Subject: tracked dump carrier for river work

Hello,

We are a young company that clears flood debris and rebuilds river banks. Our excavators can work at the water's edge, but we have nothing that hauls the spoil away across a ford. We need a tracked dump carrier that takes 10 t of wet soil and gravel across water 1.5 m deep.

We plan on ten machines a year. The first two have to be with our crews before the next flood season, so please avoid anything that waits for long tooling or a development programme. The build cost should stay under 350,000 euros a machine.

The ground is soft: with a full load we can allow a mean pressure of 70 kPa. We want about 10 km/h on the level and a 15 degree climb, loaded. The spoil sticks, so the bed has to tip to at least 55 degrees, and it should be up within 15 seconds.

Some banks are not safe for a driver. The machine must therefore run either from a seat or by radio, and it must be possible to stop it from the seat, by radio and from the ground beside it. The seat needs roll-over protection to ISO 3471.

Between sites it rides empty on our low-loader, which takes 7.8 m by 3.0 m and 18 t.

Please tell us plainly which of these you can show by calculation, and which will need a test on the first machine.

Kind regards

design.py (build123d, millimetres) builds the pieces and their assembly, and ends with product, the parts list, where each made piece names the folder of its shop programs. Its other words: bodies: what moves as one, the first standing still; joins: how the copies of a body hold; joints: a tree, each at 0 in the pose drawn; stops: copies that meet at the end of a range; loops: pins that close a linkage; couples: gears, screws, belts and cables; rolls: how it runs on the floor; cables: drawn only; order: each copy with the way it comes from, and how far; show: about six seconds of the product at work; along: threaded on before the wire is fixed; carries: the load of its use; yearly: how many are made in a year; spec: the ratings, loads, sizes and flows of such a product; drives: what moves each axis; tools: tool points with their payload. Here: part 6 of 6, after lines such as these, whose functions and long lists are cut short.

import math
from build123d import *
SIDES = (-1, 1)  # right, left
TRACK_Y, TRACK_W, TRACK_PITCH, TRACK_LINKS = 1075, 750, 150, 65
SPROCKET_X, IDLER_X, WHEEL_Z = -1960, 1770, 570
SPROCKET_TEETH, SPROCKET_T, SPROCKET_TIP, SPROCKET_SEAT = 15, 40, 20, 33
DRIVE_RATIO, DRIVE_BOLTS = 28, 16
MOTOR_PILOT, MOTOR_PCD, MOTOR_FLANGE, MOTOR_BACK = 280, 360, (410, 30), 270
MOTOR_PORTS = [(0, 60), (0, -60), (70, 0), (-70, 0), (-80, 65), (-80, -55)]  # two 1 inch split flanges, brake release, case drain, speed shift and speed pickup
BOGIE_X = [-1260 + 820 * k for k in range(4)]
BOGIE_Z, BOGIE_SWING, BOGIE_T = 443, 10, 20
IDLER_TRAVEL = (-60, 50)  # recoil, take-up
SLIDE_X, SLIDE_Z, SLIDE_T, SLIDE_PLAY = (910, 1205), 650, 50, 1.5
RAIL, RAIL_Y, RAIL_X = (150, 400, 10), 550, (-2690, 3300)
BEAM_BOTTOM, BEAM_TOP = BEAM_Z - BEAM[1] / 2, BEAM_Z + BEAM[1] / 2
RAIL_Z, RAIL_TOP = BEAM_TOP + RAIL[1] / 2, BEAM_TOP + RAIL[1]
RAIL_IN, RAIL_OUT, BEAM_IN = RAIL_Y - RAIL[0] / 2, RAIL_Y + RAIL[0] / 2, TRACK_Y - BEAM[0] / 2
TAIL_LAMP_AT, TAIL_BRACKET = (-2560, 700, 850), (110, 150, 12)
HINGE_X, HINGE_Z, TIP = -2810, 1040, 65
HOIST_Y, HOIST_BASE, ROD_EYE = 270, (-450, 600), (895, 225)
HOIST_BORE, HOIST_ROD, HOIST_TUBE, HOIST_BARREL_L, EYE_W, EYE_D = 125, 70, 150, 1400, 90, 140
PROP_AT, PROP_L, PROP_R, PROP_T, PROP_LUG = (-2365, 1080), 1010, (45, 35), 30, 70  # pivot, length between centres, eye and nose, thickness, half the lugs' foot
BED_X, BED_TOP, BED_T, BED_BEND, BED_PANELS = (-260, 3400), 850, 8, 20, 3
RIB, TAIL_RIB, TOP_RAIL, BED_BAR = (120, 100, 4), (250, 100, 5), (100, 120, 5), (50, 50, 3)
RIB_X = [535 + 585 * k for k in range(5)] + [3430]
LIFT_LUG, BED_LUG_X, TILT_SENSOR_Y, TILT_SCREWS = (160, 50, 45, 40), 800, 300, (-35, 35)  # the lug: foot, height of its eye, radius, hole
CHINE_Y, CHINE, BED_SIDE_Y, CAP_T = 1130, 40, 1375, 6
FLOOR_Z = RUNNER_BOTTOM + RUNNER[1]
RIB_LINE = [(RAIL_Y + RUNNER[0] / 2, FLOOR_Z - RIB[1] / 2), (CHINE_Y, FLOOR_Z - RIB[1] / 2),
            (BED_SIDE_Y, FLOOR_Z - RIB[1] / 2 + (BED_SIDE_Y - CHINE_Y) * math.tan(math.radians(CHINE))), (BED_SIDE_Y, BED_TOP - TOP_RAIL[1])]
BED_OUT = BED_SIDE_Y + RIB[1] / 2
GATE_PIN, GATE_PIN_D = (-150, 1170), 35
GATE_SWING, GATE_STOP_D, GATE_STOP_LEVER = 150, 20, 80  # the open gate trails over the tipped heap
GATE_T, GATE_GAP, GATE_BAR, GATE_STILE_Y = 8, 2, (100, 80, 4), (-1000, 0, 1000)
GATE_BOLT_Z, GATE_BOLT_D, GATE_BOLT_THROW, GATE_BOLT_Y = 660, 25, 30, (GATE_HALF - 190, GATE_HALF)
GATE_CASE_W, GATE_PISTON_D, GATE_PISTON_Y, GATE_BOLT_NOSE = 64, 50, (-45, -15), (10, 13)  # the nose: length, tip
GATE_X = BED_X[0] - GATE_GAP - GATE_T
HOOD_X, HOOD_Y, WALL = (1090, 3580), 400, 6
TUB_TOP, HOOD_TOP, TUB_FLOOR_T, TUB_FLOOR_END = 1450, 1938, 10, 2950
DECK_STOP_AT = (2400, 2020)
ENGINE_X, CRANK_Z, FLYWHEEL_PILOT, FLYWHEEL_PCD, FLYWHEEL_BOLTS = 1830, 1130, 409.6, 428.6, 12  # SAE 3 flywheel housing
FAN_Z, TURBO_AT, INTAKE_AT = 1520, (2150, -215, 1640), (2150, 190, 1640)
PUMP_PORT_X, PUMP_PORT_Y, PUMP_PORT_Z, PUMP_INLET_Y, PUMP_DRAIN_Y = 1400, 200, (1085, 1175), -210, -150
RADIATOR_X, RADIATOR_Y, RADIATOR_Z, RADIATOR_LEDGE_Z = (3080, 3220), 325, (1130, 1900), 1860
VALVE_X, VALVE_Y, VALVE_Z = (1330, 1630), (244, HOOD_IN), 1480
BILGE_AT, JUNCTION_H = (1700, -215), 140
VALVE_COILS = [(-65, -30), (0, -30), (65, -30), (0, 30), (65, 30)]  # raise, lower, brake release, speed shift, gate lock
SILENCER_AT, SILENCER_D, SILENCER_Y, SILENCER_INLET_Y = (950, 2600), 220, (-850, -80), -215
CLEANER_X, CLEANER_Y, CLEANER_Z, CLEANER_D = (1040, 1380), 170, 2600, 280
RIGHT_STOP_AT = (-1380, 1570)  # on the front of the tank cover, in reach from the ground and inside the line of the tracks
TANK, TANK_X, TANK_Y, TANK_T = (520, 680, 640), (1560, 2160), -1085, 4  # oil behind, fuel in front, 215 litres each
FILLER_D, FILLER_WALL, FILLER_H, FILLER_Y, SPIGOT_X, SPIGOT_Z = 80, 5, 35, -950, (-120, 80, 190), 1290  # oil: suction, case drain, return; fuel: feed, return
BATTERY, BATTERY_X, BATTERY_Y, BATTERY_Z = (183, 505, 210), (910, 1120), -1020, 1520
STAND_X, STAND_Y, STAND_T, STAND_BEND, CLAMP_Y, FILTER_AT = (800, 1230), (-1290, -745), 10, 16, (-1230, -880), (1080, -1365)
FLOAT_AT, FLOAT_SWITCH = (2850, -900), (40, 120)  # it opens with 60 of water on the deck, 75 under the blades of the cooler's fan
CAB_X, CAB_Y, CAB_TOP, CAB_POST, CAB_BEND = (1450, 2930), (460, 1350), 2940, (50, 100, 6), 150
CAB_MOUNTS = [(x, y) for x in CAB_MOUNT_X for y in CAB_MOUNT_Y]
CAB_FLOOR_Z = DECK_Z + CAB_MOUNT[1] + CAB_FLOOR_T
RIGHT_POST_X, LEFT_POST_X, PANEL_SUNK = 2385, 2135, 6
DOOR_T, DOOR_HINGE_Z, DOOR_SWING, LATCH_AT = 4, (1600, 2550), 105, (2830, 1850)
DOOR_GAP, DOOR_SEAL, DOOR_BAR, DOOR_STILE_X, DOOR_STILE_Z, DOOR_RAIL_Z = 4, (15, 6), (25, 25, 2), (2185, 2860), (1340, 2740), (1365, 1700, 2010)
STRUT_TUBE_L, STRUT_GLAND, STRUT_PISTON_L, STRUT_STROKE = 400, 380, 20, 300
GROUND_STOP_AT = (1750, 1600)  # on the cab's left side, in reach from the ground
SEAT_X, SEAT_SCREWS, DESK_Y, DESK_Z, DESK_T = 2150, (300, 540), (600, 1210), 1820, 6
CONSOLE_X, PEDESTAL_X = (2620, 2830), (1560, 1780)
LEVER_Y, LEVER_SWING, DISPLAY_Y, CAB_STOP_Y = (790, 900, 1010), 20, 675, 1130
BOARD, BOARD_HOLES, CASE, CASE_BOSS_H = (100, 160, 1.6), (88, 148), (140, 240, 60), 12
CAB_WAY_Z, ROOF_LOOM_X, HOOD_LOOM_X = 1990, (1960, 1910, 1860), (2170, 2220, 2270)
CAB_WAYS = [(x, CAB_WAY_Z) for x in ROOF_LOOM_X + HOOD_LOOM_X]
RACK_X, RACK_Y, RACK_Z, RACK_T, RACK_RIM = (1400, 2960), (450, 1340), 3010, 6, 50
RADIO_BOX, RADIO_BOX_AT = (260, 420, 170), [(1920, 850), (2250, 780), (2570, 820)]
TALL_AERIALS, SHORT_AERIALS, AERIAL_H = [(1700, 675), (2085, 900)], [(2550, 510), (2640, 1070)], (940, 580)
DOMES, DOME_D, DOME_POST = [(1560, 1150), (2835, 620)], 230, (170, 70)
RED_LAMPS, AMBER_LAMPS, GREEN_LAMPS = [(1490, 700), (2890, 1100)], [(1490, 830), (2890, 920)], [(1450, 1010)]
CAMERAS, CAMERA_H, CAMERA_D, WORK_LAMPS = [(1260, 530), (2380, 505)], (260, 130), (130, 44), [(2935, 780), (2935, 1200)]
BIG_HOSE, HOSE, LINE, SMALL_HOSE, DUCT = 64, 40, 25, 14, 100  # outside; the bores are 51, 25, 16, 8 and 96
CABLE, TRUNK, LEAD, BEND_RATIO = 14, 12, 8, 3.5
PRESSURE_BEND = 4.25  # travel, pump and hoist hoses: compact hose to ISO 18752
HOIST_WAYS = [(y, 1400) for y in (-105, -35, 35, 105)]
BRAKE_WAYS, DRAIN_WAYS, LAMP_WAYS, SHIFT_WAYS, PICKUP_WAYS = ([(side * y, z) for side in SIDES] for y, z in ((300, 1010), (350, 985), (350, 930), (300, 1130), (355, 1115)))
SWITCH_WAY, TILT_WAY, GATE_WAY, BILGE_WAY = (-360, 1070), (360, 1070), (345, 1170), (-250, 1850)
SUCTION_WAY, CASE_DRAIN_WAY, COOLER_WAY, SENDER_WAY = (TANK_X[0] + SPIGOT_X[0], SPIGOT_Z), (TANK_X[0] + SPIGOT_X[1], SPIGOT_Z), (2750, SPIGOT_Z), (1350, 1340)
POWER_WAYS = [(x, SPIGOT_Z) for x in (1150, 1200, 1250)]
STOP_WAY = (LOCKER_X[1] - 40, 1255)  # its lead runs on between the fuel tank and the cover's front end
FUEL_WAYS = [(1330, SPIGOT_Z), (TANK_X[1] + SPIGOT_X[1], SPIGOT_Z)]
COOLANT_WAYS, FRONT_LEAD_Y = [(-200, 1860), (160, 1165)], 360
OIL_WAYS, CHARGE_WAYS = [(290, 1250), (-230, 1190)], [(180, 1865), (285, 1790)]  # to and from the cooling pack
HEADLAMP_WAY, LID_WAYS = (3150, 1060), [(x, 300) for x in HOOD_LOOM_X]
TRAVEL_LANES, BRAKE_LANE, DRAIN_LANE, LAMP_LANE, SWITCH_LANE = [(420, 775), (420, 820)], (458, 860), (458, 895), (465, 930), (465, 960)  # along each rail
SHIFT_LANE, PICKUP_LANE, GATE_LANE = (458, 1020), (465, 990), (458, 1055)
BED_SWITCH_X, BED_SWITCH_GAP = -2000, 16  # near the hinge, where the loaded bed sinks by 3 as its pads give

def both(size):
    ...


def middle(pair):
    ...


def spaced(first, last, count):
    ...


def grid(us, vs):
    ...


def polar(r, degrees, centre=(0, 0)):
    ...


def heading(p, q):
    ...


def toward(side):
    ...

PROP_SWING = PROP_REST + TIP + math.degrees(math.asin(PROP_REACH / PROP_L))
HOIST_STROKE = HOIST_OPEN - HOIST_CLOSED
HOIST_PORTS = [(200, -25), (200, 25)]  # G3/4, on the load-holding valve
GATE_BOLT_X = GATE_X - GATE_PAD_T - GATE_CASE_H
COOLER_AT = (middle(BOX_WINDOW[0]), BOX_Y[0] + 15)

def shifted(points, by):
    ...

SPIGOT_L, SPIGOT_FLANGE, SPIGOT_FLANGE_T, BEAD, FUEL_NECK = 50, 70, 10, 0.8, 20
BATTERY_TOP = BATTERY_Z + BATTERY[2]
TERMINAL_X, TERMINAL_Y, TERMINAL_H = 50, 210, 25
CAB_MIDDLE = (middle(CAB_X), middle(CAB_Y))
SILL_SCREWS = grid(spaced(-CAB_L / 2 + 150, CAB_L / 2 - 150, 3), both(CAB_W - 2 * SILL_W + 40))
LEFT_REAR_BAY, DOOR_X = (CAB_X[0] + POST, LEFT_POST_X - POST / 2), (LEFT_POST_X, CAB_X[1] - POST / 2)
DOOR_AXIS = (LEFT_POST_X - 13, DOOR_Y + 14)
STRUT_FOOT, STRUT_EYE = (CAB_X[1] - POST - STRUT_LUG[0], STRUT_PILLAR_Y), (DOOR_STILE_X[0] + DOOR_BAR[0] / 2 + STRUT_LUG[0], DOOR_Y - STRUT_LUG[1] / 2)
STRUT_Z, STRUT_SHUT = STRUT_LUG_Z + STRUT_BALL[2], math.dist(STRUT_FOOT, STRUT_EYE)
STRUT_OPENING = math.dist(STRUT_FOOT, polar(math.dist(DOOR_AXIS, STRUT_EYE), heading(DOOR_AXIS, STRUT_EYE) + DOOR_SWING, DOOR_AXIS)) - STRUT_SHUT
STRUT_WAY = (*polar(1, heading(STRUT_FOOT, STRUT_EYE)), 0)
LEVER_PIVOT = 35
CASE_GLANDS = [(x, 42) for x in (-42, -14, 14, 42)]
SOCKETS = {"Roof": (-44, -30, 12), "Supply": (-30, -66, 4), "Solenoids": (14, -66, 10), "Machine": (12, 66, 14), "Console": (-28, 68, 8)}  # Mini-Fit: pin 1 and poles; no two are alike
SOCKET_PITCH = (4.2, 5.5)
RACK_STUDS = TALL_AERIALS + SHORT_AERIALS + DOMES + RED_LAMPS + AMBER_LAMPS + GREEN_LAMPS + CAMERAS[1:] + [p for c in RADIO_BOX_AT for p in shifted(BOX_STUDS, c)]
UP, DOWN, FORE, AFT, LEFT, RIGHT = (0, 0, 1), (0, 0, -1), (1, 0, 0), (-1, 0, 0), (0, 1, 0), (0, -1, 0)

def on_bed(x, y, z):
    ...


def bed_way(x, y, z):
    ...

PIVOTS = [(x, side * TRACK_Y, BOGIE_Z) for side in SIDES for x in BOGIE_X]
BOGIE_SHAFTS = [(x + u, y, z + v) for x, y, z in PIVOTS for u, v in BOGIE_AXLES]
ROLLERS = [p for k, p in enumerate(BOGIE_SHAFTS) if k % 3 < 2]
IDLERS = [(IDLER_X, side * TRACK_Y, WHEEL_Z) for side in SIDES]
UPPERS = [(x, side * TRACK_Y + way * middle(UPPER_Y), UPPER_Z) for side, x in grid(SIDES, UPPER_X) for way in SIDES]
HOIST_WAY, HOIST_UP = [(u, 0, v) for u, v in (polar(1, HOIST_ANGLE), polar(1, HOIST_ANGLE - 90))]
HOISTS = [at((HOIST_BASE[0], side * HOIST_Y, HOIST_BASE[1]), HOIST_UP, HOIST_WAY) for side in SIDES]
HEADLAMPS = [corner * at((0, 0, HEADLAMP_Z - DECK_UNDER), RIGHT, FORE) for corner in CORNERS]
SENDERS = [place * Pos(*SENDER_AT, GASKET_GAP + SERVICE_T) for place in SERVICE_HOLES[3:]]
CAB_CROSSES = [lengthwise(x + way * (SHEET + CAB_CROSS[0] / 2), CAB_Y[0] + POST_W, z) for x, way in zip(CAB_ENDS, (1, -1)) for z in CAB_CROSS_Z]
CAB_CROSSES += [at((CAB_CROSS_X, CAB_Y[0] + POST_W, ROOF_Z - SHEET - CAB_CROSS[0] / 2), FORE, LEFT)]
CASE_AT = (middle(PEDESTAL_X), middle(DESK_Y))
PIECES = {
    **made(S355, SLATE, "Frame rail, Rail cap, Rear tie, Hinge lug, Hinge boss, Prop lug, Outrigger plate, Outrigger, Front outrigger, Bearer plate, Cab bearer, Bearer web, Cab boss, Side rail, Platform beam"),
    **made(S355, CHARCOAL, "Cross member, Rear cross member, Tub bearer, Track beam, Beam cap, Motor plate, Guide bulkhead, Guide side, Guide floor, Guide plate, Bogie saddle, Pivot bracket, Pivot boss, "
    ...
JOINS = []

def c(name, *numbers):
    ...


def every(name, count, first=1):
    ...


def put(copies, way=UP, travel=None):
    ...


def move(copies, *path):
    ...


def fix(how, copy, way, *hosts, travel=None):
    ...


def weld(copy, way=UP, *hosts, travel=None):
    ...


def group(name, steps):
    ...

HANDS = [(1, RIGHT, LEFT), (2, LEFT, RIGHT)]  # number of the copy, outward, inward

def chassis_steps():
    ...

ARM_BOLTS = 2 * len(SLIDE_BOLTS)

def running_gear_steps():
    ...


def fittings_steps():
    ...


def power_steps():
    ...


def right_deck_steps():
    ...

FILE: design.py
def cab_steps():
    hoops, posts = every("Cab hoop", 2), every("Cab post", 2)
    gear = [*every("Radio box", 3), *every("Tall aerial", 2), *every("Short aerial", 2), "Rear dome-1", "Front dome-1", *every("Red lamp", 2), *every("Amber lamp", 2), "Green lamp-1", "Rear camera-1", "Side camera-1"]
    return [
        group("cab floor", [
            weld("Cab floor-1"), weld("Console-1", UP, "Cab floor-1"), weld("Controller pedestal-1", UP, "Cab floor-1"), put("Seat-1"), put(every("Seat bolt", 4)),
            *(put([f"Lever base-{n}", f"Lever-{n}"]) for n in (1, 2, 3)), put(["Display-1", "Stop button-2", "Controller case-1"]), put("Button nut-2", DOWN, 80),
            put(every("Console bolt", 8) + every("Case bolt", 4)), put("Controller board-1"), put(every("Board screw", 4)), put("Controller lid-1"), put(every("Lid screw", 4))]),
        put(every("Cab mount", 4)), put("@cab floor"),
        group("cab door", [
            weld("Cab door-1"), *(weld(stile, RIGHT, "Cab door-1") for stile in every("Door stile", 2)), *(weld(rail, RIGHT, "Cab door-1", *every("Door stile", 2)) for rail in every("Door rail", len(DOOR_RAIL_Z))),
            weld("Strut lug-2", RIGHT, "Door stile-1"),
            *(weld(half, LEFT, "Cab door-1") for half in every("Door hinge socket half", 2)), fix("glue", "Door seal-1", RIGHT, "Cab door-1"), put(["Latch barrel-1", "Latch handle-1"], LEFT), put("Latch nut-1", RIGHT)]),
        group("cab shell", [
            weld("Cab sill-1"), *(weld(stile, UP, "Cab sill-1") for stile in posts), *(weld(hoop, UP, "Cab sill-1", stile) for hoop, stile in zip(hoops, posts)),
            *(weld(tube, UP, *hoops, travel=1400) for tube in every("Cab cross tube", len(CAB_CROSSES))), weld("Cab end-1", AFT, "Cab sill-1", *hoops), weld("Cab end-2", FORE, "Cab sill-1", *hoops), weld("Cab roof-1", UP, *hoops, *every("Cab end", 2)),
            weld("Cab right rear-1", RIGHT, hoops[0], posts[0]), weld("Cab right front-1", RIGHT, hoops[0], posts[0]), weld("Cab left rear-1", LEFT, hoops[1], posts[1]),
            *(weld(stub, UP, "Cab roof-1") for stub in every("Rack post", 4)), *(weld(half, LEFT, posts[1]) for half in every("Door hinge pin half", 2)), weld("Strut lug-1", LEFT, hoops[1]),
            fix("glue", "Screen-1", AFT, "Cab end-1"), fix("glue", "Screen-2", FORE, "Cab end-2"), fix("glue", "Right rear glass-1", RIGHT, "Cab right rear-1"),
            fix("glue", "Right front glass-1", RIGHT, "Cab right front-1"), fix("glue", "Left rear glass-1", LEFT, "Cab left rear-1"),
            *(fix("snap", grommet, RIGHT, "Cab right rear-1") for grommet in every("Cab grommet", len(CAB_WAYS))), put("Stop button-3", LEFT), move("Button nut-3", (0, -300, 0), (0, 0, -600))]),
        # the sill is set down on a bead of sealant, laid all round the cab floor
        put("@cab shell", UP, 1200), *(move(c("Sill bolt", k + 1, k + 2), (0, 0, 1100), (middle(DOOR_X) - CAB_MIDDLE[0] - SILL_SCREWS[k][0], 0, 0), (0, 1200, 0)) for k in (0, 2, 4)),
        *(move(f"{name}-{k}", (0, 0, 1200), (0, math.copysign(100, CAB_MIDDLE[1] - y), 0), (middle(DOOR_X) - x, 0, 0), (0, 1200, 0))
          for k, (x, y) in enumerate(CAB_MOUNTS, 1) for name in ("Rebound ring", "Cab washer", "Cab bolt")),
        move("@cab door", (0, 0, 37), (0, 200, 0)), *(move(copy, (0, -30, 0), (-300, 0, 500), (0, 400, 0)) for copy in ("Latch tongue-1", "Latch bolt-1")),
        move(["Strut tube-1", "Strut rod-1", *every("Strut stud", 2)], (0, 0, 20), (0, -100, 0), (-20, 0, -300), (0, 500, 0)), fix("glue", "Door glass-1", LEFT, "Cab door-1"),
        group("roof rack", [weld("Roof rack-1"), weld("Camera bracket-1", UP, "Roof rack-1"), put(gear), put(every("Rack nut", len(RACK_STUDS) + 1), DOWN),
                            put(every("Work lamp", 2), DOWN), put(every("Rack nut", 2, len(RACK_STUDS) + 2))]),
        put("@roof rack"), put(every("Rack bolt", 4))]


BED_UP, BED_DOWN, BED_FORE, BED_AFT = (bed_way(*way) for way in (UP, DOWN, FORE, AFT))


def bed_steps():
    runners, count = every("Bed runner", 2), len(RIB_X)
    rungs = [*every("Hoist rib", 2), *every("Middle rib", count - 2), "Middle tail rib-1", *every("Bed bar", 2)]
    steps = [weld(runners[0]), *(weld(rib, LEFT, runners[0]) for rib in rungs), weld(runners[1], LEFT, *rungs)]
    for n, out, _ in HANDS:
        runner, rail, first = runners[n - 1], f"Top rail-{n}", count * (n - 1) + 1
        ribs = [[f"{name} tail rib-{n}", *every(f"{name} rib", count, first)] for name in ("Floor", "Chine", "Side")]
        steps += [weld(fork, BED_DOWN, runner) for fork in c("Hinge fork", 2 * n - 1, 2 * n)]
        for floor, chine, side in zip(*ribs):
            steps += [weld(floor, out, runner), weld(chine, out, floor), weld(side, BED_UP, chine)]
        steps += [weld(rail, BED_UP, *ribs[2])]
        steps += [weld(f"{name}-{n + k}", way, host) for name, host in (("Runner cap", runner), ("Top rail cap", rail)) for k, way in ((0, BED_AFT), (2, BED_FORE))]
        panels = every("Bed panel", BED_PANELS, BED_PANELS * (n - 1) + 1)
        for k, panel in enumerate(panels):
            steps += [weld(panel, BED_UP, runner, rail, *ribs[0][2 * k:2 * k + 2], *panels[max(k - 1, 0):k], *([f"Bed panel-{k + 1}"] if n == 2 else []))]
        steps += [weld(bracket, BED_DOWN, panels[0], *every("Hoist rib", 2)) for bracket in c("Rod bracket", 2 * n - 1, 2 * n)]
    heads = ["Head right-1", "Head middle-1", "Head left-1"]
    steps += [weld(heads[1], BED_FORE, *c("Bed panel", BED_PANELS, 2 * BED_PANELS))] + [weld(heads[k], BED_UP, heads[1], f"Bed panel-{BED_PANELS * n}") for k, n in ((0, 1), (2, 2))]
    for n, base in enumerate((runners[0], f"Middle rib-{count - 2}", runners[1]), 1):
        steps += [weld(f"Head foot rib-{n}", BED_FORE, heads[1], base), weld(f"Head long rib-{n}", BED_FORE, heads[1], f"Head foot rib-{n}"), weld(f"Canopy rib-{n}", BED_FORE, heads[1], f"Head long rib-{n}")]
    for n in (1, 2):
        steps += [weld(f"Head inner belt-{n}", BED_FORE, heads[1], *c("Head foot rib", n, n + 1)), weld(f"Head inner belt-{n + 2}", BED_FORE, heads[1], *c("Head long rib", n, n + 1))]
        steps += [weld(f"Head lower belt-{n}", BED_FORE, heads[2 * n - 2], f"Head foot rib-{2 * n - 1}"), weld(f"Head upper belt-{n}", BED_FORE, heads[2 * n - 2], f"Head long rib-{2 * n - 1}")]
    steps += [weld("Long canopy edge-1", BED_FORE, *heads, *every("Canopy rib", 3)), weld("Short canopy edge-1", BED_FORE, heads[0])]
    for n, out, _ in HANDS:
        posts = c("Gate post", 2 * n - 1, 2 * n)
        steps += [weld(f"Head cheek-{n}", out, heads[2 * n - 2], f"Top rail-{n}", f"Head upper belt-{n}"), *(weld(plate, BED_UP, f"Top rail-{n}") for plate in posts)]
        steps += [weld(f"Gate stop-{n}", BED_UP, *posts), weld(f"Gate catch-{n}", out, f"Side tail rib-{n}"), weld(f"Bed lug-{n}", BED_UP, f"Top rail-{n}")]
    return steps + [put("Tilt sensor-1", BED_FORE, 100), put(every("Sensor bolt", 2), BED_FORE, 100)]


def gate_steps():
    leaves, bars = every("Gate leaf", 2), ["Gate top bar-1", "Gate bottom bar-1"]
    steps = [weld(leaves[0]), weld(leaves[1], LEFT, leaves[0]), *(weld(bar, BED_AFT, *leaves) for bar in bars), *(weld(stile, BED_AFT, *bars) for stile in every("Gate stile", 3))]
    steps += [weld(f"Gate pad-{n}", BED_AFT, leaves[n - 1], bars[0], f"Gate stile-{2 * n - 1}") for n in (1, 2)]
    return steps + [weld(arm, BED_UP, bars[0]) for arm in every("Gate arm", 2)]


def pin_steps(pin, keeper, out, up):
    lift = tuple(12 * v for v in up)
    return [put(pin, out, 220), move(f"Pin keeper-{keeper}", lift, tuple(60 * v for v in out)), put(c("Keeper bolt", 2 * keeper - 1, 2 * keeper), out, 50)]


def hoist_steps():
    steps = [fix("press", f"Hinge bush-{k}", LEFT if k % 2 == 0 else RIGHT, f"Hinge boss-{(k + 1) // 2}") for k in range(1, 5)]
    for n, out, inward in HANDS:
        steps += [put([f"Hoist barrel-{n}", f"Hoist rod-{n}"]), *pin_steps(f"Cylinder pin-{n}", n, inward, FORE)]
    steps += [group("bed", bed_steps()), put("@bed", BED_UP)]
    for n, out, inward in HANDS:
        steps += pin_steps(f"Hinge pin-{n}", n + 4, out, BED_UP) + pin_steps(f"Cylinder pin-{n + 2}", n + 2, inward, BED_UP)
    steps += [group("gate", gate_steps()), put("@gate", BED_AFT, 400)]
    for n, out, inward in HANDS:
        steps += [put(f"Gate pin-{n}", out), put(f"Gate washer-{n}", inward, 50), put(f"Gate pin bolt-{n}", inward, 50)]
        steps += [move([f"Gate bolt case-{n}", f"Gate bolt-{n}"], tuple(25 * v for v in inward), tuple(150 * v for v in BED_AFT)), put(every("Gate case bolt", 4, 4 * n - 3), BED_AFT, 100)]
    return steps


ORDER = chassis_steps() + running_gear_steps() + fittings_steps() + right_deck_steps() + power_steps() + cab_steps() + hoist_steps()


def in_group(name):
    return [copy for step in next(step for step in ORDER if step.get("group") == name)["steps"] for copy in step["put"]]


# Bodies and joints

BODIES, JOINTS, STOPS, COUPLES, LOOPS = {"frame": []}, [], [], [], []
NAMES = ("right", "left")


def joint(name, kind, on, copies, point, axis, **more):
    BODIES[name] = copies
    JOINTS.append({"name": name, "type": kind, "on": on, "moves": name, "at": list(point), "axis": list(axis), **more})


def stop(name, value, a, b):
    STOPS.append({"joint": name, "at": value, "between": [a, b]})


def turning(wheel):
    plugs = (2 * wheel - 1, 2 * wheel) if wheel <= len(ROLLERS) else (len(ROLLERS) + wheel,)
    return c("Bearing cup", 2 * wheel - 1, 2 * wheel) + c("Shaft seal", 2 * wheel - 1, 2 * wheel) + c("Oil plug", *plugs)


def carrying(wheel):
    return [copy for name in ("Bearing cone", "Seal collar", "Collar seal", "Collar O-ring") for copy in c(name, 2 * wheel - 1, 2 * wheel)]


for n, (hand, side) in enumerate(zip(NAMES, SIDES), 1):
    axis, track = (SPROCKET_X, side * TRACK_Y, WHEEL_Z), f"Rubber track-{n}"
    joint(f"{hand} sprocket", "hinge", "frame", [f"Drive hub-{n}", f"Sprocket-{n}", *every("Sprocket bolt", DRIVE_BOLTS, DRIVE_BOLTS * (n - 1) + 1)], axis, LEFT)
    joint(f"{hand} rotor", "hinge", "frame", [f"Motor rotor-{n}"], axis, LEFT)
    COUPLES.append({"follows": f"{hand} rotor", "drive": f"{hand} sprocket", "ratio": -DRIVE_RATIO, "between": [f"Motor rotor-{n}", f"Drive hub-{n}"], "unit": True})
    for b in range(1, len(BOGIE_X) + 1):
        k, name = len(BOGIE_X) * (n - 1) + b, f"{hand} bogie {b}"
        copies = c("Bogie plate", 2 * k - 1, 2 * k) + every("Bogie shaft", 3, 3 * k - 2) + every("End washer", 6, 6 * k - 5) + every("Shaft bolt", 6, 6 * k - 5)
        copies += c("Thrust washer", 2 * k - 1, 2 * k) + carrying(2 * k - 1) + carrying(2 * k)
        joint(name, "hinge", "frame", copies, PIVOTS[k - 1], LEFT, range=both(2 * BOGIE_SWING), holds_by="load")
        for swing in both(2 * BOGIE_SWING):
            stop(name, swing, copies[0], f"Bogie saddle-{k}")
        for r in (2 * k - 1, 2 * k):
            joint(f"{hand} roller {r - 8 * (n - 1)}", "hinge", name, [*c("Roller half", 2 * r - 1, 2 * r), f"Roller pilot-{r}", *turning(r)], ROLLERS[r - 1], LEFT)
    wheel, first = len(ROLLERS) + n, 2 * len(BOGIE_SHAFTS) + 2 * n - 1
    copies = [f"Slide block-{n}", f"Adjuster ram-{n}", f"Ram bolt-{n}", f"Idler shaft-{n}", *c("Idler arm", 2 * n - 1, 2 * n), *c("Idler guard", 2 * n - 1, 2 * n), *every("Arm bolt", ARM_BOLTS, ARM_BOLTS * (n - 1) + 1)]
    joint(f"{hand} idler slide", "slide", "frame", copies + every("End washer", 2, first) + every("Shaft bolt", 2, first) + carrying(wheel), (middle(SLIDE_X), side * TRACK_Y, SLIDE_Z), FORE,
          range=IDLER_TRAVEL, holds_by=[f"Track adjuster-{n}", f"Adjuster ram-{n}"])
    for travel in IDLER_TRAVEL:
        stop(f"{hand} idler slide", travel, f"Slide block-{n}", f"Guide side-{2 * n}")
    joint(f"{hand} idler", "hinge", f"{hand} idler slide", [f"Idler disc-{n}", f"Idler hub-{n}", *turning(wheel)], IDLERS[n - 1], LEFT)
    for name, wheel in (("idler", f"Idler disc-{n}"), ("roller 1", f"Roller half-{16 * n - 15}"), ("roller 8", f"Roller half-{16 * n}")):
        COUPLES.append({"follows": f"{hand} {name}", "drive": f"{hand} sprocket", "between": [wheel, f"Sprocket-{n}"], "belt": track})
    for k in range(4 * n - 3, 4 * n + 1):
        joint(f"{hand} upper roller {k - 4 * n + 4}", "hinge", "frame", [f"Upper roller-{k}", *turning(len(ROLLERS) + len(IDLERS) + k)], UPPERS[k - 1], LEFT)

joint("bed", "hinge", "frame", in_group("bed") + c("Cylinder pin", 3, 4) + every("Hinge pin", 2) + every("Pin keeper", 4, 3) + every("Keeper bolt", 8, 5)
      + every("Gate pin", 2) + every("Gate washer", 2) + every("Gate pin bolt", 2), (HINGE_X, 0, HINGE_Z), RIGHT, range=(-TIP, 0))
stop("bed", -TIP, "Bed runner-1", "Bed pad-1")
joint("bed prop", "hinge", "frame", ["Bed prop-1"], (PROP_AT[0], 0, PROP_AT[1]), RIGHT, range=(0, PROP_SWING))
stop("bed prop", 0, "Bed prop-1", "Rear cross member-1")
stop("bed prop", PROP_SWING, "Bed prop-1", "Bed panel-1")
joint("tail gate", "hinge", "bed", in_group("gate") + every("Gate bolt case", 2) + every("Gate case bolt", 8), on_bed(GATE_PIN[0], 0, GATE_PIN[1]), LEFT,
      range=(0, GATE_SWING), after={f"{hand} gate bolt": GATE_BOLT_THROW for hand in NAMES}, holds_by=["Gate bolt-1", "Gate catch-1"])
stop("tail gate", GATE_SWING, "Gate arm-1", "Gate stop-1")
for n, (hand, side) in enumerate(zip(NAMES, SIDES), 1):
    eye = on_bed(ROD_EYE[0], side * HOIST_Y, ROD_EYE[1])
    joint(f"{hand} barrel", "hinge", "frame", [f"Hoist barrel-{n}"], (HOIST_BASE[0], side * HOIST_Y, HOIST_BASE[1]), LEFT)
    joint(f"{hand} hoist", "slide", f"{hand} barrel", [f"Hoist rod-{n}"], eye, HOIST_WAY, range=(-HOIST_STROKE, 0))
    LOOPS.append({"between": [f"{hand} hoist", "bed"], "at": eye, "axis": LEFT})
    joint(f"{hand} gate bolt", "slide", "tail gate", [f"Gate bolt-{n}"], on_bed(GATE_BOLT_X, side * middle(GATE_BOLT_Y), GATE_BOLT_Z), toward(-side),
          range=(0, GATE_BOLT_THROW), holds_by=[f"Gate bolt case-{n}", f"Gate bolt-{n}"])
joint("door", "hinge", "frame", [copy for copy in in_group("cab door") if copy != "Latch handle-1"] + ["Door glass-1", "Strut stud-2"], (*DOOR_AXIS, DOOR_HINGE_Z[0]), UP, range=(0, DOOR_SWING), after={"door latch": 90},
      holds_by=["Strut tube-1", "Strut rod-1"])
stop("door", DOOR_SWING, "Strut rod-1", "Strut tube-1")
joint("door strut", "hinge", "frame", ["Strut tube-1"], (*STRUT_FOOT, STRUT_Z), UP)
joint("door strut rod", "slide", "door strut", ["Strut rod-1"], (*STRUT_EYE, STRUT_Z), STRUT_WAY, range=(STRUT_OPENING - STRUT_STROKE, STRUT_OPENING))
LOOPS.append({"between": ["door strut rod", "door"], "at": (*STRUT_EYE, STRUT_Z), "axis": UP})
joint("door latch", "hinge", "door", ["Latch handle-1", "Latch tongue-1", "Latch bolt-1"], (LATCH_AT[0], CAB_Y[1], LATCH_AT[1]), LEFT, holds_by=["Latch barrel-1", "Latch handle-1"])
for n, (name, y) in enumerate(zip(("dump lever", "right travel lever", "left travel lever"), LEVER_Y), 1):
    joint(name, "hinge", "frame", [f"Lever-{n}"], (middle(CONSOLE_X), y, DESK_Z + LEVER_PIVOT), LEFT, range=both(2 * LEVER_SWING), holds_by=[f"Lever base-{n}", f"Lever-{n}"])


# Hoses and cables
# Supply: two 12 V batteries in series and the 60 A alternator give the 24 V rail, switched by the 300 A isolator.
#   Starter, 24 V 250 A: 50 mm2 from the isolator, back by the engine block and the earth cable. Alternator: 16 mm2 to the starter's stud.
#   Return of the two-core feeds: 16 mm2 from the minus stud of the isolator box to the batteries.
#   Junction box, 24 V 40 A: fused two-core 10 mm2 from the isolator. It fuses and switches headlamps (1.7 A), tail lamps (0.3 A) and bilge pump (3 A).
#   Oil cooler fan, 24 V 6.3 A: two-core from its own fuse in the isolator box, by the float switch and the cooler's thermostat.
#     The float switch stops it before the water reaches its blades; the water then cools the core.
#   Controller, 24 V 15 A: supply loom from the junction box, on two pins for each pole. Its board makes the 5 V rail (0.1 A) for the processor and the CAN transceiver.
#   Console (levers, display) and roof (radio, cameras, beacons, work lamps), 24 V 5 A with CAN: console loom and roof looms.
# Drivers: nine low-side transistors on the board, 1 A each, by the output loom and the junction box: forward and reverse solenoid of each
#   travel pump; raise, lower, brake release, speed shift and gate lock on the valve block. The pumps drive the two travel motors by the travel
#   hoses and the gear pump both cylinders by the hoist hoses. Charge pressure lifts the spring brakes, shifts the motors and draws the gate bolts.
# Inputs, by the signal loom: engine controller and bed tilt sensor (CAN), both speed pickups, bed switch, both level senders, and the stop buttons on hood and tank cover.
#   The controller matches the two tracks' speeds, slows the hoist before it ends, draws the gate bolts as it starts and frees them when the bed is down.
#   The seat's presence switch has a two-core lead to an input of the display, which reports it by CAN: while the seat is empty the levers are dead.
# Stop: two channels, each with a 1 A fuse, run through the deck, cab and both ground buttons and the receiver's contacts; one switches the plus
#   side of its relay's coil and one the minus side. The two relays in series feed all nine solenoids and the engine's run input. When one opens,
#   the engine stops, the pumps centre, the brakes set and the load-holding valves lock the hoist. The processor reads the voltage behind each
#   relay, tries each alone at every start, and after a stop keeps both off until the key is turned again.

CABLES = []


def run(d, *corners, finish="black rubber", first="frame", last="frame", on="frame", bend=BEND_RATIO):
    """A hose or cable that runs straight from corner to corner; the radius of its bends is that many diameters."""
    points = [Vector(p) for p in corners]
    ways = [(q - p).normalized() for p, q in zip(points, points[1:])]
    through = [[first, points[0], ways[0]]]
    for p, a, b in zip(points[1:], ways, ways[1:]):
        reach = bend * d * math.tan(math.radians(a.get_angle(b) / 2))
        through += [[on, p - a * reach, a], [on, p + b * reach, b]]
    through += [[last, points[-1], ways[-1]]]
    CABLES.append({"d": d, "finish": finish, "through": [[body, list(p), list(way)] for body, p, way in through]})


def run_on(body, d, *corners):
    """A run on the bed or its gate, measured like the bed."""
    run(d, *(on_bed(*p) for p in corners), first=body, last=body, on=body)


def loop_over_hinge():
    """The last two runs are one line, which hangs in a free loop between them."""
    rest = CABLES.pop()
    CABLES[-1]["through"] += rest["through"]


def mirrored(side, *corners):
    return [(x, side * y, z) for x, y, z in corners]


VALVE_FACE, VALVE_MIDDLE = middle(VALVE_Y) - 65, middle(VALVE_X)
BOX_REAR, BOX_FRONT, BOX_LID = VALVE_MIDDLE - 105, VALVE_MIDDLE + 105, VALVE_Z + JUNCTION_H
MOTOR_FACE, TANK_FACE = BEAM_IN - MOTOR_BACK, TANK_Y + TANK[1] / 2 + SPIGOT_L


def hydraulics():
    """Tank, gear pumps, valve block with its filter, cooling pack, side cooler and tank again. The case drains have a hose of their own to the tank, and stand under 0.5 bar."""
    for side in SIDES:
        for z, (y, lane), lift, port in zip(PUMP_PORT_Z, TRAVEL_LANES, (0, 80), (WHEEL_Z + MOTOR_PORTS[1][1], WHEEL_Z + MOTOR_PORTS[0][1])):
            run(HOSE, *mirrored(side, (PUMP_PORT_X, PUMP_PORT_Y, z), (950 - lift, PUMP_PORT_Y, z), (620 - lift, y, lane), (-1550 - lift, y, lane), (SPROCKET_X, y, port), (SPROCKET_X, MOTOR_FACE, port)),
                bend=PRESSURE_BEND)
        y, z = BRAKE_WAYS[1]
        brake = [(BOX_REAR, 325, 1510), (1260, 325, 1510), (1260, 325, z)] if side > 0 else [(BOX_REAR, 265, 1510), (1300, 265, 1510), (1300, 265, z), (1300, -y, 900)]
        drain = mirrored(side, (1500, 60, 1000), (1500, 60, 900), (1500, DRAIN_WAYS[1][0], 900))
        for d, feed, way, lane, fall, port in ((SMALL_HOSE, brake, BRAKE_WAYS[1], BRAKE_LANE, -1700, MOTOR_PORTS[2]), (LINE, drain, DRAIN_WAYS[1], DRAIN_LANE, -1870, MOTOR_PORTS[3])):
            x = SPROCKET_X + port[0]
            run(d, *feed, *mirrored(side, (1200, *way), (1000, *way), (760, *lane), (fall, *lane), (x, lane[0], WHEEL_Z), (x, MOTOR_FACE, WHEEL_Z)))
        (y, z), (x, port) = SHIFT_WAYS[1], shifted(MOTOR_PORTS, (SPROCKET_X, WHEEL_Z))[4]
        shift = [(BOX_REAR, 295, 1535), (1235, 295, 1535), (1235, y, z)] if side > 0 else [(BOX_REAR, 265, 1545), (1255, 265, 1545), (1255, -180, 1545), (1255, -270, 1300), (1190, -y, z)]
        run(SMALL_HOSE, *shift, *mirrored(side, (1000, y, z), (780, *SHIFT_LANE), (-1850, *SHIFT_LANE), (x - 20, 425, SHIFT_LANE[1]), (x, 425, port), (x, MOTOR_FACE, port)))
    y, z, rear, outside, back = *GATE_WAY, BED_X[0] - 8, BED_OUT + 8, GATE_X - GATE_BAR[1] - 10
    run(SMALL_HOSE, (BOX_REAR, 365, 1535), (1290, 365, 1535), (1290, y, z), (1000, y, z), (800, *GATE_LANE), (-2200, *GATE_LANE), (-2380, 435, RAIL_TOP + 8), (-2620, 435, RAIL_TOP + 8))
    run_on("bed", SMALL_HOSE, (-100, 435, 150), (rear, 435, 250), (rear, 435, 345), (rear, CHINE_Y, 345), (rear - 4, outside + 22, 555), (rear + 90, outside + 10, 555), (-60, outside, 555), (-60, outside, 1060),
           (GATE_PIN[0], outside, GATE_PIN[1]))  # it crosses the gate's axis, so the swinging gate bends it and does not pull it
    loop_over_hinge()
    run_on("tail gate", SMALL_HOSE, (back - 50, outside, 990), (back - 70, middle(GATE_BOLT_Y), GATE_BOLT_Z), (GATE_BOLT_X - GATE_CASE_W / 2, middle(GATE_BOLT_Y), GATE_BOLT_Z))
    loop_over_hinge()
    half = [(GATE_BOLT_X, GATE_BOLT_Y[0], GATE_BOLT_Z), (GATE_BOLT_X, GATE_BOLT_Y[0] - 50, GATE_BOLT_Z), (back, GATE_STILE_Y[2] + 80, GATE_BOLT_Z)]
    run_on("tail gate", SMALL_HOSE, *half, *mirrored(-1, *half[::-1]))
    starts = [(1540, 1620), (1540, 1530), (1420, 1620), (1420, 1530)]
    ports = [(side, Vector((hoist * Pos(u, v, HOIST_TUBE / 2 + 55)).position)) for side, hoist in zip(NAMES, HOISTS) for u, v in HOIST_PORTS]
    for (x, z), (y, way), (hand, port) in zip(starts, HOIST_WAYS, sorted(ports, key=lambda p: p[1].Y)):
        run(LINE, (x, VALVE_FACE, z), (x, y, z), (1200, y, way), (980, y, way), (760, y, 790), (100, port.Y, 790), port + Vector(HOIST_UP) * 300, port, last=f"{hand} barrel", bend=PRESSURE_BEND)
    run(BIG_HOSE, (SUCTION_WAY[0], TANK_FACE, SPIGOT_Z), (SUCTION_WAY[0], PUMP_INLET_Y, SPIGOT_Z))  # 205 litres a minute at 1.7 m/s
    run(HOSE, (1180, 50, 1205), (1180, 330, 1300), (1180, 330, 1600), (BOX_REAR, 330, 1600), bend=PRESSURE_BEND)
    run(LINE, (1600, 105, 1250), (1600, 200, 1330), (1700, 280, 1420), (1700, 280, 1560), (BOX_FRONT, 280, 1560))
    run(HOSE, (BOX_FRONT, 345, 1620), (2500, 345, 1620), (2800, *OIL_WAYS[0]), (RADIATOR_X[0], *OIL_WAYS[0]))
    run(HOSE, (RADIATOR_X[0], *OIL_WAYS[1]), (2900, *OIL_WAYS[1]), (COOLER_WAY[0], -265, SPIGOT_Z), (COOLER_WAY[0], COOLER_AT[1] + 70, SPIGOT_Z))
    x = TANK_X[0] + SPIGOT_X[2]
    run(HOSE, (2680, COOLER_AT[1] + 70, SPIGOT_Z), (2680, -550, SPIGOT_Z), (2400, -550, 1335), (2000, -550, 1335), (x, -550, SPIGOT_Z), (x, TANK_FACE, SPIGOT_Z))
    run(HOSE, (CASE_DRAIN_WAY[0], PUMP_DRAIN_Y, SPIGOT_Z), (CASE_DRAIN_WAY[0], TANK_FACE, SPIGOT_Z))  # 60 litres a minute at 2 m/s


def engine_services():
    """Fuel from tank by filter to engine and back, exhaust (lagged), intake, charge air, coolant and bilge."""
    (x, y), (supply, _), (back, _), outlet = FILTER_AT, *FUEL_WAYS, TANK_X[1] + SPIGOT_X[0]
    run(SMALL_HOSE, (outlet, TANK_FACE, SPIGOT_Z), (outlet, -630, SPIGOT_Z), (1880, -630, 1235), (1280, -630, 1235), (1280, -800, SPIGOT_Z), (1280, y, SPIGOT_Z), (1280, y, 1445), (x + 48, y, 1445))
    run(SMALL_HOSE, (x, y + 48, 1445), (x, -1000, 1445), (x, -800, 1240), (x, -560, 1240), (supply - 50, -560, 1240), (supply, -480, SPIGOT_Z), (supply, -330, SPIGOT_Z), (supply + 60, -330, 1235), (2320, -330, 1235), (2320, -170, 1235))
    run(SMALL_HOSE, (back, -148, SPIGOT_Z), (back, TANK_FACE, SPIGOT_Z))
    run(DUCT, TURBO_AT, (1680, *TURBO_AT[1:]), (1680, SILENCER_INLET_Y, SILENCER_AT[1]), (SILENCER_AT[0] + 150, SILENCER_INLET_Y, SILENCER_AT[1]), finish="stainless steel")
    run(DUCT, (CLEANER_X[1], CLEANER_Y, CLEANER_Z), (1740, CLEANER_Y, CLEANER_Z), (1740, *INTAKE_AT[1:]), INTAKE_AT)
    run(BIG_HOSE, (INTAKE_AT[0] + 220, *INTAKE_AT[1:]), (2470, INTAKE_AT[1], 1680), (2720, *CHARGE_WAYS[0]), (RADIATOR_X[0], *CHARGE_WAYS[0]))
    run(BIG_HOSE, (RADIATOR_X[0], *CHARGE_WAYS[1]), (2860, *CHARGE_WAYS[1]), (2740, 225, 1690), (2650, 175, 1615))
    run(BIG_HOSE, (2640, -100, 1765), (2830, *COOLANT_WAYS[0]), (RADIATOR_X[0], *COOLANT_WAYS[0]))
    run(BIG_HOSE, (RADIATOR_X[0], *COOLANT_WAYS[1]), (ENGINE_X + 930, *COOLANT_WAYS[1]))
    run(LINE, (BILGE_AT[0] - 45, BILGE_AT[1], 800), (1150, -255, 840), (1190, *BILGE_WAY), (HOOD_X[0] - 40, *BILGE_WAY))

def supply():
    minus, link_a, link_b, plus = [x + way * TERMINAL_X for x in BATTERY_X[::-1] for way in SIDES[::-1]]
    y, top, high, clamp = BATTERY_Y + TERMINAL_Y, BATTERY_TOP + TERMINAL_H, BATTERY_TOP + 80, middle(CLAMP_Y)
    rear, front, (earth, starter, feed) = middle(BATTERY_X) - 110, middle(BATTERY_X) + 110, [x for x, _ in POWER_WAYS]

    def down(x):
        return (x, -708, high), (x, -708, SPIGOT_Z), (x, -335, SPIGOT_Z)

    run(CABLE, (link_a, y, top), (link_a, y, high), (link_b, y, high), (link_b, y, top), finish="red plastic")
    run(CABLE, (plus, y, top), (plus, y, high), (plus - 10, clamp, high), (rear, clamp, high), finish="red plastic")
    run(CABLE, (minus, y, top), (minus, y, high), *down(earth), (earth, -335, 1120), (1900, -335, 1120), (1900, -235, 1120))
    run(CABLE, (minus, y - 9, top - 8), (minus, y - 50, top - 8), (front - 30, clamp + 125, top + 20), (front - 30, clamp + 85, top + 20))
    run(CABLE, (front, clamp + 30, high), (starter, clamp + 30, high), *down(starter), (starter, -335, 1170), (2100, -345, 1170), (2100, -290, 1170), finish="red plastic")
    run(CABLE, (front, clamp - 30, high), (feed, clamp - 30, high), *down(feed), (feed, -365, 1510), (BOX_REAR, -365, 1510))
    run(LEAD, (2390, -260, 1360), (2285, -260, 1360), (2285, -260, 1170), (2250, -260, 1170), finish="red plastic")
    (x, y), guard = FLOAT_AT, FLOAT_SWITCH[0] / 2
    run(LEAD, (rear, clamp + 50, 1760), (796, clamp + 50, 1760), (796, -730, 1600), (796, -730, 1330), (796, -665, 1330), (x, -665, 1330), (x, y + guard, 1330))
    run(LEAD, (x, y - guard, 1330), (x, -1000, 1330), (2820, -1080, 1450), (2820, COOLER_AT[1] + 140, 1450))


def machine_leads():
    inner = -VALVE_FACE
    for x in (1425, 1560):
        servo = x if x < 1500 else x + 80
        run(LEAD, (x, inner, 1500), (x, -190, 1500), (servo, -40, 1400), (servo, -40, 1320))
    for x, coil in shifted(VALVE_COILS, (VALVE_MIDDLE, middle(VALVE_Y))):
        plug, over = (-275, 1780) if coil < middle(VALVE_Y) else (-295, 1800)
        run(LEAD, (x, plug, BOX_LID), (x, plug, over), (x, coil, over), (x, coil, VALVE_Z + 260))
    run(LEAD, (BOX_FRONT, -275, 1540), (1780, -275, 1540), (1780, 300, 1450), (2260, 300, 1400), (2260, 215, 1400))
    run(LEAD, (BOX_FRONT, -375, 1510), (BILGE_AT[0], -375, 1510), (BILGE_AT[0], -375, 1080), (*BILGE_AT, 970), (*BILGE_AT, BEAM_TOP + TUB_FLOOR_T + 150))
    run(LEAD, (BOX_FRONT, -365, 1600), (1900, -365, 1600), (DECK_STOP_AT[0], -300, 1850), (DECK_STOP_AT[0], -300, DECK_STOP_AT[1]), (DECK_STOP_AT[0], 55 - HOOD_Y, DECK_STOP_AT[1]))
    (x, way), (y, z) = STOP_WAY, RIGHT_STOP_AT
    run(LEAD, (BOX_FRONT, -375, 1540), (x, -345, 1540), (x, -345, way), (x, y, way), (x, y, z - 10))
    for side, drop, z in ((-1, (1285, -305), 1540), (1, (1305, -285), 1515)):
        (y, way), (x, lamp_y, lamp_z) = LAMP_WAYS[1], TAIL_LAMP_AT
        run(LEAD, (BOX_REAR, drop[1], z), (*drop, z), (*drop, way + 35 * (side > 0)), *mirrored(side, (1230, y, way), (1030, y, way), (900, *LAMP_LANE), (-2380, *LAMP_LANE), (-2380, LAMP_LANE[0], 735),
            (-2380, 660, 735), (-2380, 660, lamp_z + 15), (-2450, lamp_y, lamp_z + 15), (x + 55, lamp_y, lamp_z + 15)))
        (x, way), back = HEADLAMP_WAY, Vector((HEADLAMPS[1] * Pos(0, 0, -70)).position)
        start = [(BOX_FRONT, -345, 1560), (2930, -375, 1560)] if side < 0 else [(BOX_FRONT, -295, 1515), (1750, -295, 1515), (1750, 380, 1480), (2930, 380, 1480)]
        run(LEAD, *start, *mirrored(side, (2930, FRONT_LEAD_Y, way), (x, FRONT_LEAD_Y, way), (x, 440, way), (x, 440, 1180), (x, 700, 1180), tuple(back - Vector(90, 90, 0)), tuple(back)))
    y, z = -SWITCH_LANE[0], SWITCH_LANE[1]
    run(LEAD, (BOX_REAR, -325, 1570), (1225, -300, 1570), (1225, -300, 1090), (1160, *SWITCH_WAY), (1030, *SWITCH_WAY), (880, y, z), (BED_SWITCH_X, y, z), (BED_SWITCH_X, y, 1175), (BED_SWITCH_X, 15 - RAIL_Y, 1175))


def sensor_leads():
    """Speed pickups, bed tilt sensor and level senders."""
    x, port = shifted(MOTOR_PORTS, (SPROCKET_X, WHEEL_Z))[5]
    for side, start in zip(SIDES, ([(BOX_REAR, -350, 1595), (1210, -350, 1595)], [(BOX_REAR, -270, 1590), (1140, -225, 1590), (1140, PICKUP_WAYS[1][0], 1590)])):
        y, z = PICKUP_WAYS[1]
        run(LEAD, *start, (start[-1][0], side * y, z), *mirrored(side, (1030, y, z), (850, *PICKUP_LANE), (-1800, *PICKUP_LANE), (-1950, 440, PICKUP_LANE[1]), (x - 60, 440, PICKUP_LANE[1]), (x - 60, 440, 620), (x, 440, port), (x, MOTOR_FACE, port)))
    y, z = TILT_WAY
    run(LEAD, (BOX_REAR, -270, 1610), (1125, -225, 1610), (1125, 380, 1610), (1160, 380, 1250), (1160, y, z), (1030, y, z), (880, *SWITCH_LANE), (-2150, *SWITCH_LANE), (-2250, 400, SWITCH_LANE[1]), (-2400, 400, RAIL_TOP + 5), (-2620, 400, RAIL_TOP + 5))
    x = BED_X[0] + TAIL_RIB[0] + 16
    run_on("bed", LEAD, (x, 400, 120), (x, 400, 170), (x, TILT_SENSOR_Y, 250), (x, TILT_SENSOR_Y, RIB_LINE[0][1] - 25))
    loop_over_hinge()
    (oil, y, z), (fuel, _, _), (x, way) = *(tuple((place * Pos(0, 0, 18)).position) for place in SENDERS), SENDER_WAY
    run(LEAD, (fuel - 15, y, z), (oil + 15, y, z))
    run(LEAD, (oil - 15, y, z), (1265, y, z), (1265, -1260, 1860), (1265, -720, 1860), (x, -720, 1500), (x, -720, way), (x, -345, way), (x, -345, 1400), (1320, -345, 1440), (1320, -345, 1500), (BOX_REAR, -345, 1500))


def cab_looms():
    glands = [(CASE_AT[0] + x, CASE_AT[1] - CASE[1] / 2 - 18, DESK_Z + z) for x, z in CASE_GLANDS]
    for k, ((x, y), gland) in enumerate(zip(LID_WAYS, glands[1:])):
        start, z, lane = VALVE_MIDDLE - 65 * (k - 1), 1830 + 25 * k, 550 + 30 * k
        run(TRUNK, (start, -330, BOX_LID), (start, -330, z), (x, -330, z), (x, y, z), (x, y, 2150), (x, 412, 2150), (x, 412, CAB_WAY_Z), (x, lane, CAB_WAY_Z), (gland[0], lane, gland[2]), gland)
    desk, front = (CONSOLE_X[0] - 20, DESK_Y[1] + 25), middle(CONSOLE_X) + 45
    x, y, z = CASE_AT[0] + CASE_GLANDS[1][0], CASE_AT[1] + CASE[1] / 2 + 18, glands[0][2]
    run(TRUNK, (x, y, z), (x, desk[1], z), (desk[0], desk[1], z), (desk[0], LEVER_Y[2], z), (middle(CONSOLE_X) - 45, LEVER_Y[2], z))
    for k, (a, b) in enumerate(zip((DISPLAY_Y, *LEVER_Y), LEVER_Y)):
        run(6, (front - 5 * (k == 0), a + 12, z), (front + 40, a + 12, z), (front + 40, b - 12, z), (front, b - 12, z))
    run(6, (front, LEVER_Y[2] + 12, z), (CONSOLE_X[1] + 15, LEVER_Y[2] + 12, z), (CONSOLE_X[1] + 15, CAB_STOP_Y, 1720), (middle(CONSOLE_X), CAB_STOP_Y, 1720), (middle(CONSOLE_X), CAB_STOP_Y, DESK_Z - 55))
    floor, plug = CAB_FLOOR_Z + 5, (DISPLAY_Y + 40, DESK_Z + 40)
    run(6, (SEAT_X + 180, 760, 1560), (2360, 760, 1560), (2360, 760, floor), (desk[0], plug[0], floor), (desk[0], *plug), (middle(CONSOLE_X) - 29, *plug))  # seat switch
    x, low = GROUND_STOP_AT
    run(6, (middle(CONSOLE_X) - 10, CAB_STOP_Y, DESK_Z - 40), (2570, CAB_STOP_Y, DESK_Z - 40), (2570, desk[1], low), (x, desk[1], low), (x, CAB_Y[1] - PANEL_SUNK - 55, low))
    # The roof looms hang in loops down the cab's side: command receiver to the controller, video link and lamps to the display.
    for k, ((x, y), way) in enumerate(zip(RADIO_BOX_AT, ROOF_LOOM_X)):
        lane, gland, side, floor, plug = 432 - 17 * k, x + 70 * (1 - k), 2250 + 45 * k, 1750 - 40 * k, (DISPLAY_Y - 60 + 40 * k, 1900)
        loop = [(gland, lane, 2900), (side, lane, 2680), (side, lane, 2410 - 55 * k), (2060 - 30 * k, lane, 2410 - 55 * k)]
        loop += [[(2050, lane, 2530), (way, 440, 2530)], [(2020, 405, 2450), (way, 405, 2450)], [(way, 445, 2290)]][k]
        ending = [(way, 565, CAB_WAY_Z), (glands[0][0], 500, 1800), (glands[0][0], 650, z), glands[0]] if k == 0 else [(way, 525, CAB_WAY_Z), (way, 525, floor), (2150, 525, floor), (2300, 575, floor), (2560, 575, floor), (2560, *plug), (middle(CONSOLE_X) - 18, *plug)]
        run(TRUNK, (gland, y - RADIO_BOX[1] / 2 - 20, RACK_Z + 70), (gland, lane, RACK_Z + 70), *loop, (way, 412, CAB_WAY_Z), *ending)


def plug_leads():
    """In the controller's case the cores of each loom run on from its gland to a keyed plug."""
    entries = [(x, -1, z) for x, z in CASE_GLANDS] + [(CASE_GLANDS[1][0], 1, CASE_GLANDS[1][1])]
    for (x, end, z), (u, v, poles) in zip(entries, SOCKETS.values()):
        socket = (u + SOCKET_PITCH[0] * (poles / 2 - 1) / 2, v - SOCKET_PITCH[1] / 2)
        corners = [(x, end * (CASE[1] / 2 + 18), z), (x, end * (CASE[1] / 2 - 15), z), (*socket, z), (*socket, CASE_BOSS_H + 5)]
        run(6, *(Vector(*CASE_AT, DESK_Z) + p for p in corners))


def roof_leads():
    """From the foot of each aerial, dome, beacon and camera straight to the nearest housing."""
    walls = [p for centre in RADIO_BOX_AT for p in shifted(grid(both(RADIO_BOX[0]), spaced(-180, 180, 10)) + grid(spaced(-100, 100, 6), both(RADIO_BOX[1])), centre)]
    for points, radius, z in ((TALL_AERIALS + SHORT_AERIALS, 22, 36), (CAMERAS[:1], CAMERA_D[0] / 2, 14), (CAMERAS[1:], CAMERA_D[1] / 2, 6), (DOMES, 25, 28), (RED_LAMPS + AMBER_LAMPS + GREEN_LAMPS, 42, 20), (WORK_LAMPS, 6, 13)):
        for foot in points:
            plug = min(walls, key=lambda p: math.dist(p, foot))
            run(6, (*polar(radius, heading(foot, plug), foot), RACK_Z + z), (*plug, RACK_Z + z))


hydraulics()
engine_services()
supply()
machine_leads()
sensor_leads()
cab_looms()
plug_leads()
roof_leads()
run(6, on_bed(BED_X[0] + 60, -BED_OUT, 600), (-3440, -1450, 1080), (-3470, -1420, 790), (-3350, -1350, 640), (-3090, -1340, 510), (-2780, -1330, 470), (-2560, -1200, 480), (-2600, -RAIL_Y, 600), (-2600, -RAIL_Y, BEAM_TOP),
    finish="zinc steel", first="bed")  # bonding wire

product = {
    "name": "Amphibious tracked carrier dump, 10 t",
    "yearly": 10,
    "pieces": PIECES,
    "bodies": BODIES,
    "joins": JOINS,
    "joints": JOINTS,
    "stops": STOPS,
    "loops": LOOPS,
    "couples": COUPLES,
    "rolls": {"along": FORE, "wheels": []},
    "drives": [*({"joint": f"{hand} sprocket", "by": [f"Travel motor-{n}", f"Motor rotor-{n}"], "rated": 21000, "peak": 22400, "speed": 490, "brake": True}
                 for n, hand in enumerate(NAMES, 1)),  # 160 cc x 28 x 0.9 at 330 bar, and at the 350 bar relief; the speed is that of the high range
               {"joint": "bed", "by": ["Hoist barrel-1", "Hoist rod-1"], "rated": 265000, "peak": 281000, "speed": 6, "brake": True},  # both cylinders on a lever of 575; one is named for the pair
               *({"joint": f"{hand} gate bolt", "by": [f"Gate bolt case-{n}", f"Gate bolt-{n}"], "rated": 2900, "peak": 2900, "speed": 60}
                 for n, hand in enumerate(NAMES, 1))],  # 25 bar on the piston's ring, less its spring
    "tools": [{"on": "Bed panel-2", "at": on_bed(middle(BED_X), 0, FLOOR_Z + BED_T), "payload_kg": 10000}],
    "carries": [{"on": every("Bed panel", 2 * BED_PANELS), "newtons": 98100}],
    "cables": CABLES,
    "order": ORDER,
    "show": [{"move": {"bed": -TIP}, "seconds": 1.5},
             {"move": {"roll": SPROCKET_TEETH * TRACK_PITCH, "right sprocket": 360, "left sprocket": 360, "right travel lever": 15, "left travel lever": 15}, "seconds": 1.5},
             {"move": {"right gate bolt": GATE_BOLT_THROW, "left gate bolt": GATE_BOLT_THROW, "right travel lever": 0, "left travel lever": 0, "dump lever": -15}, "seconds": 0.5},
             {"move": {"bed": 0, "tail gate": TIP}, "seconds": 2.5}],
    "spec": {"grams": 14800000, "volts": 24},
}
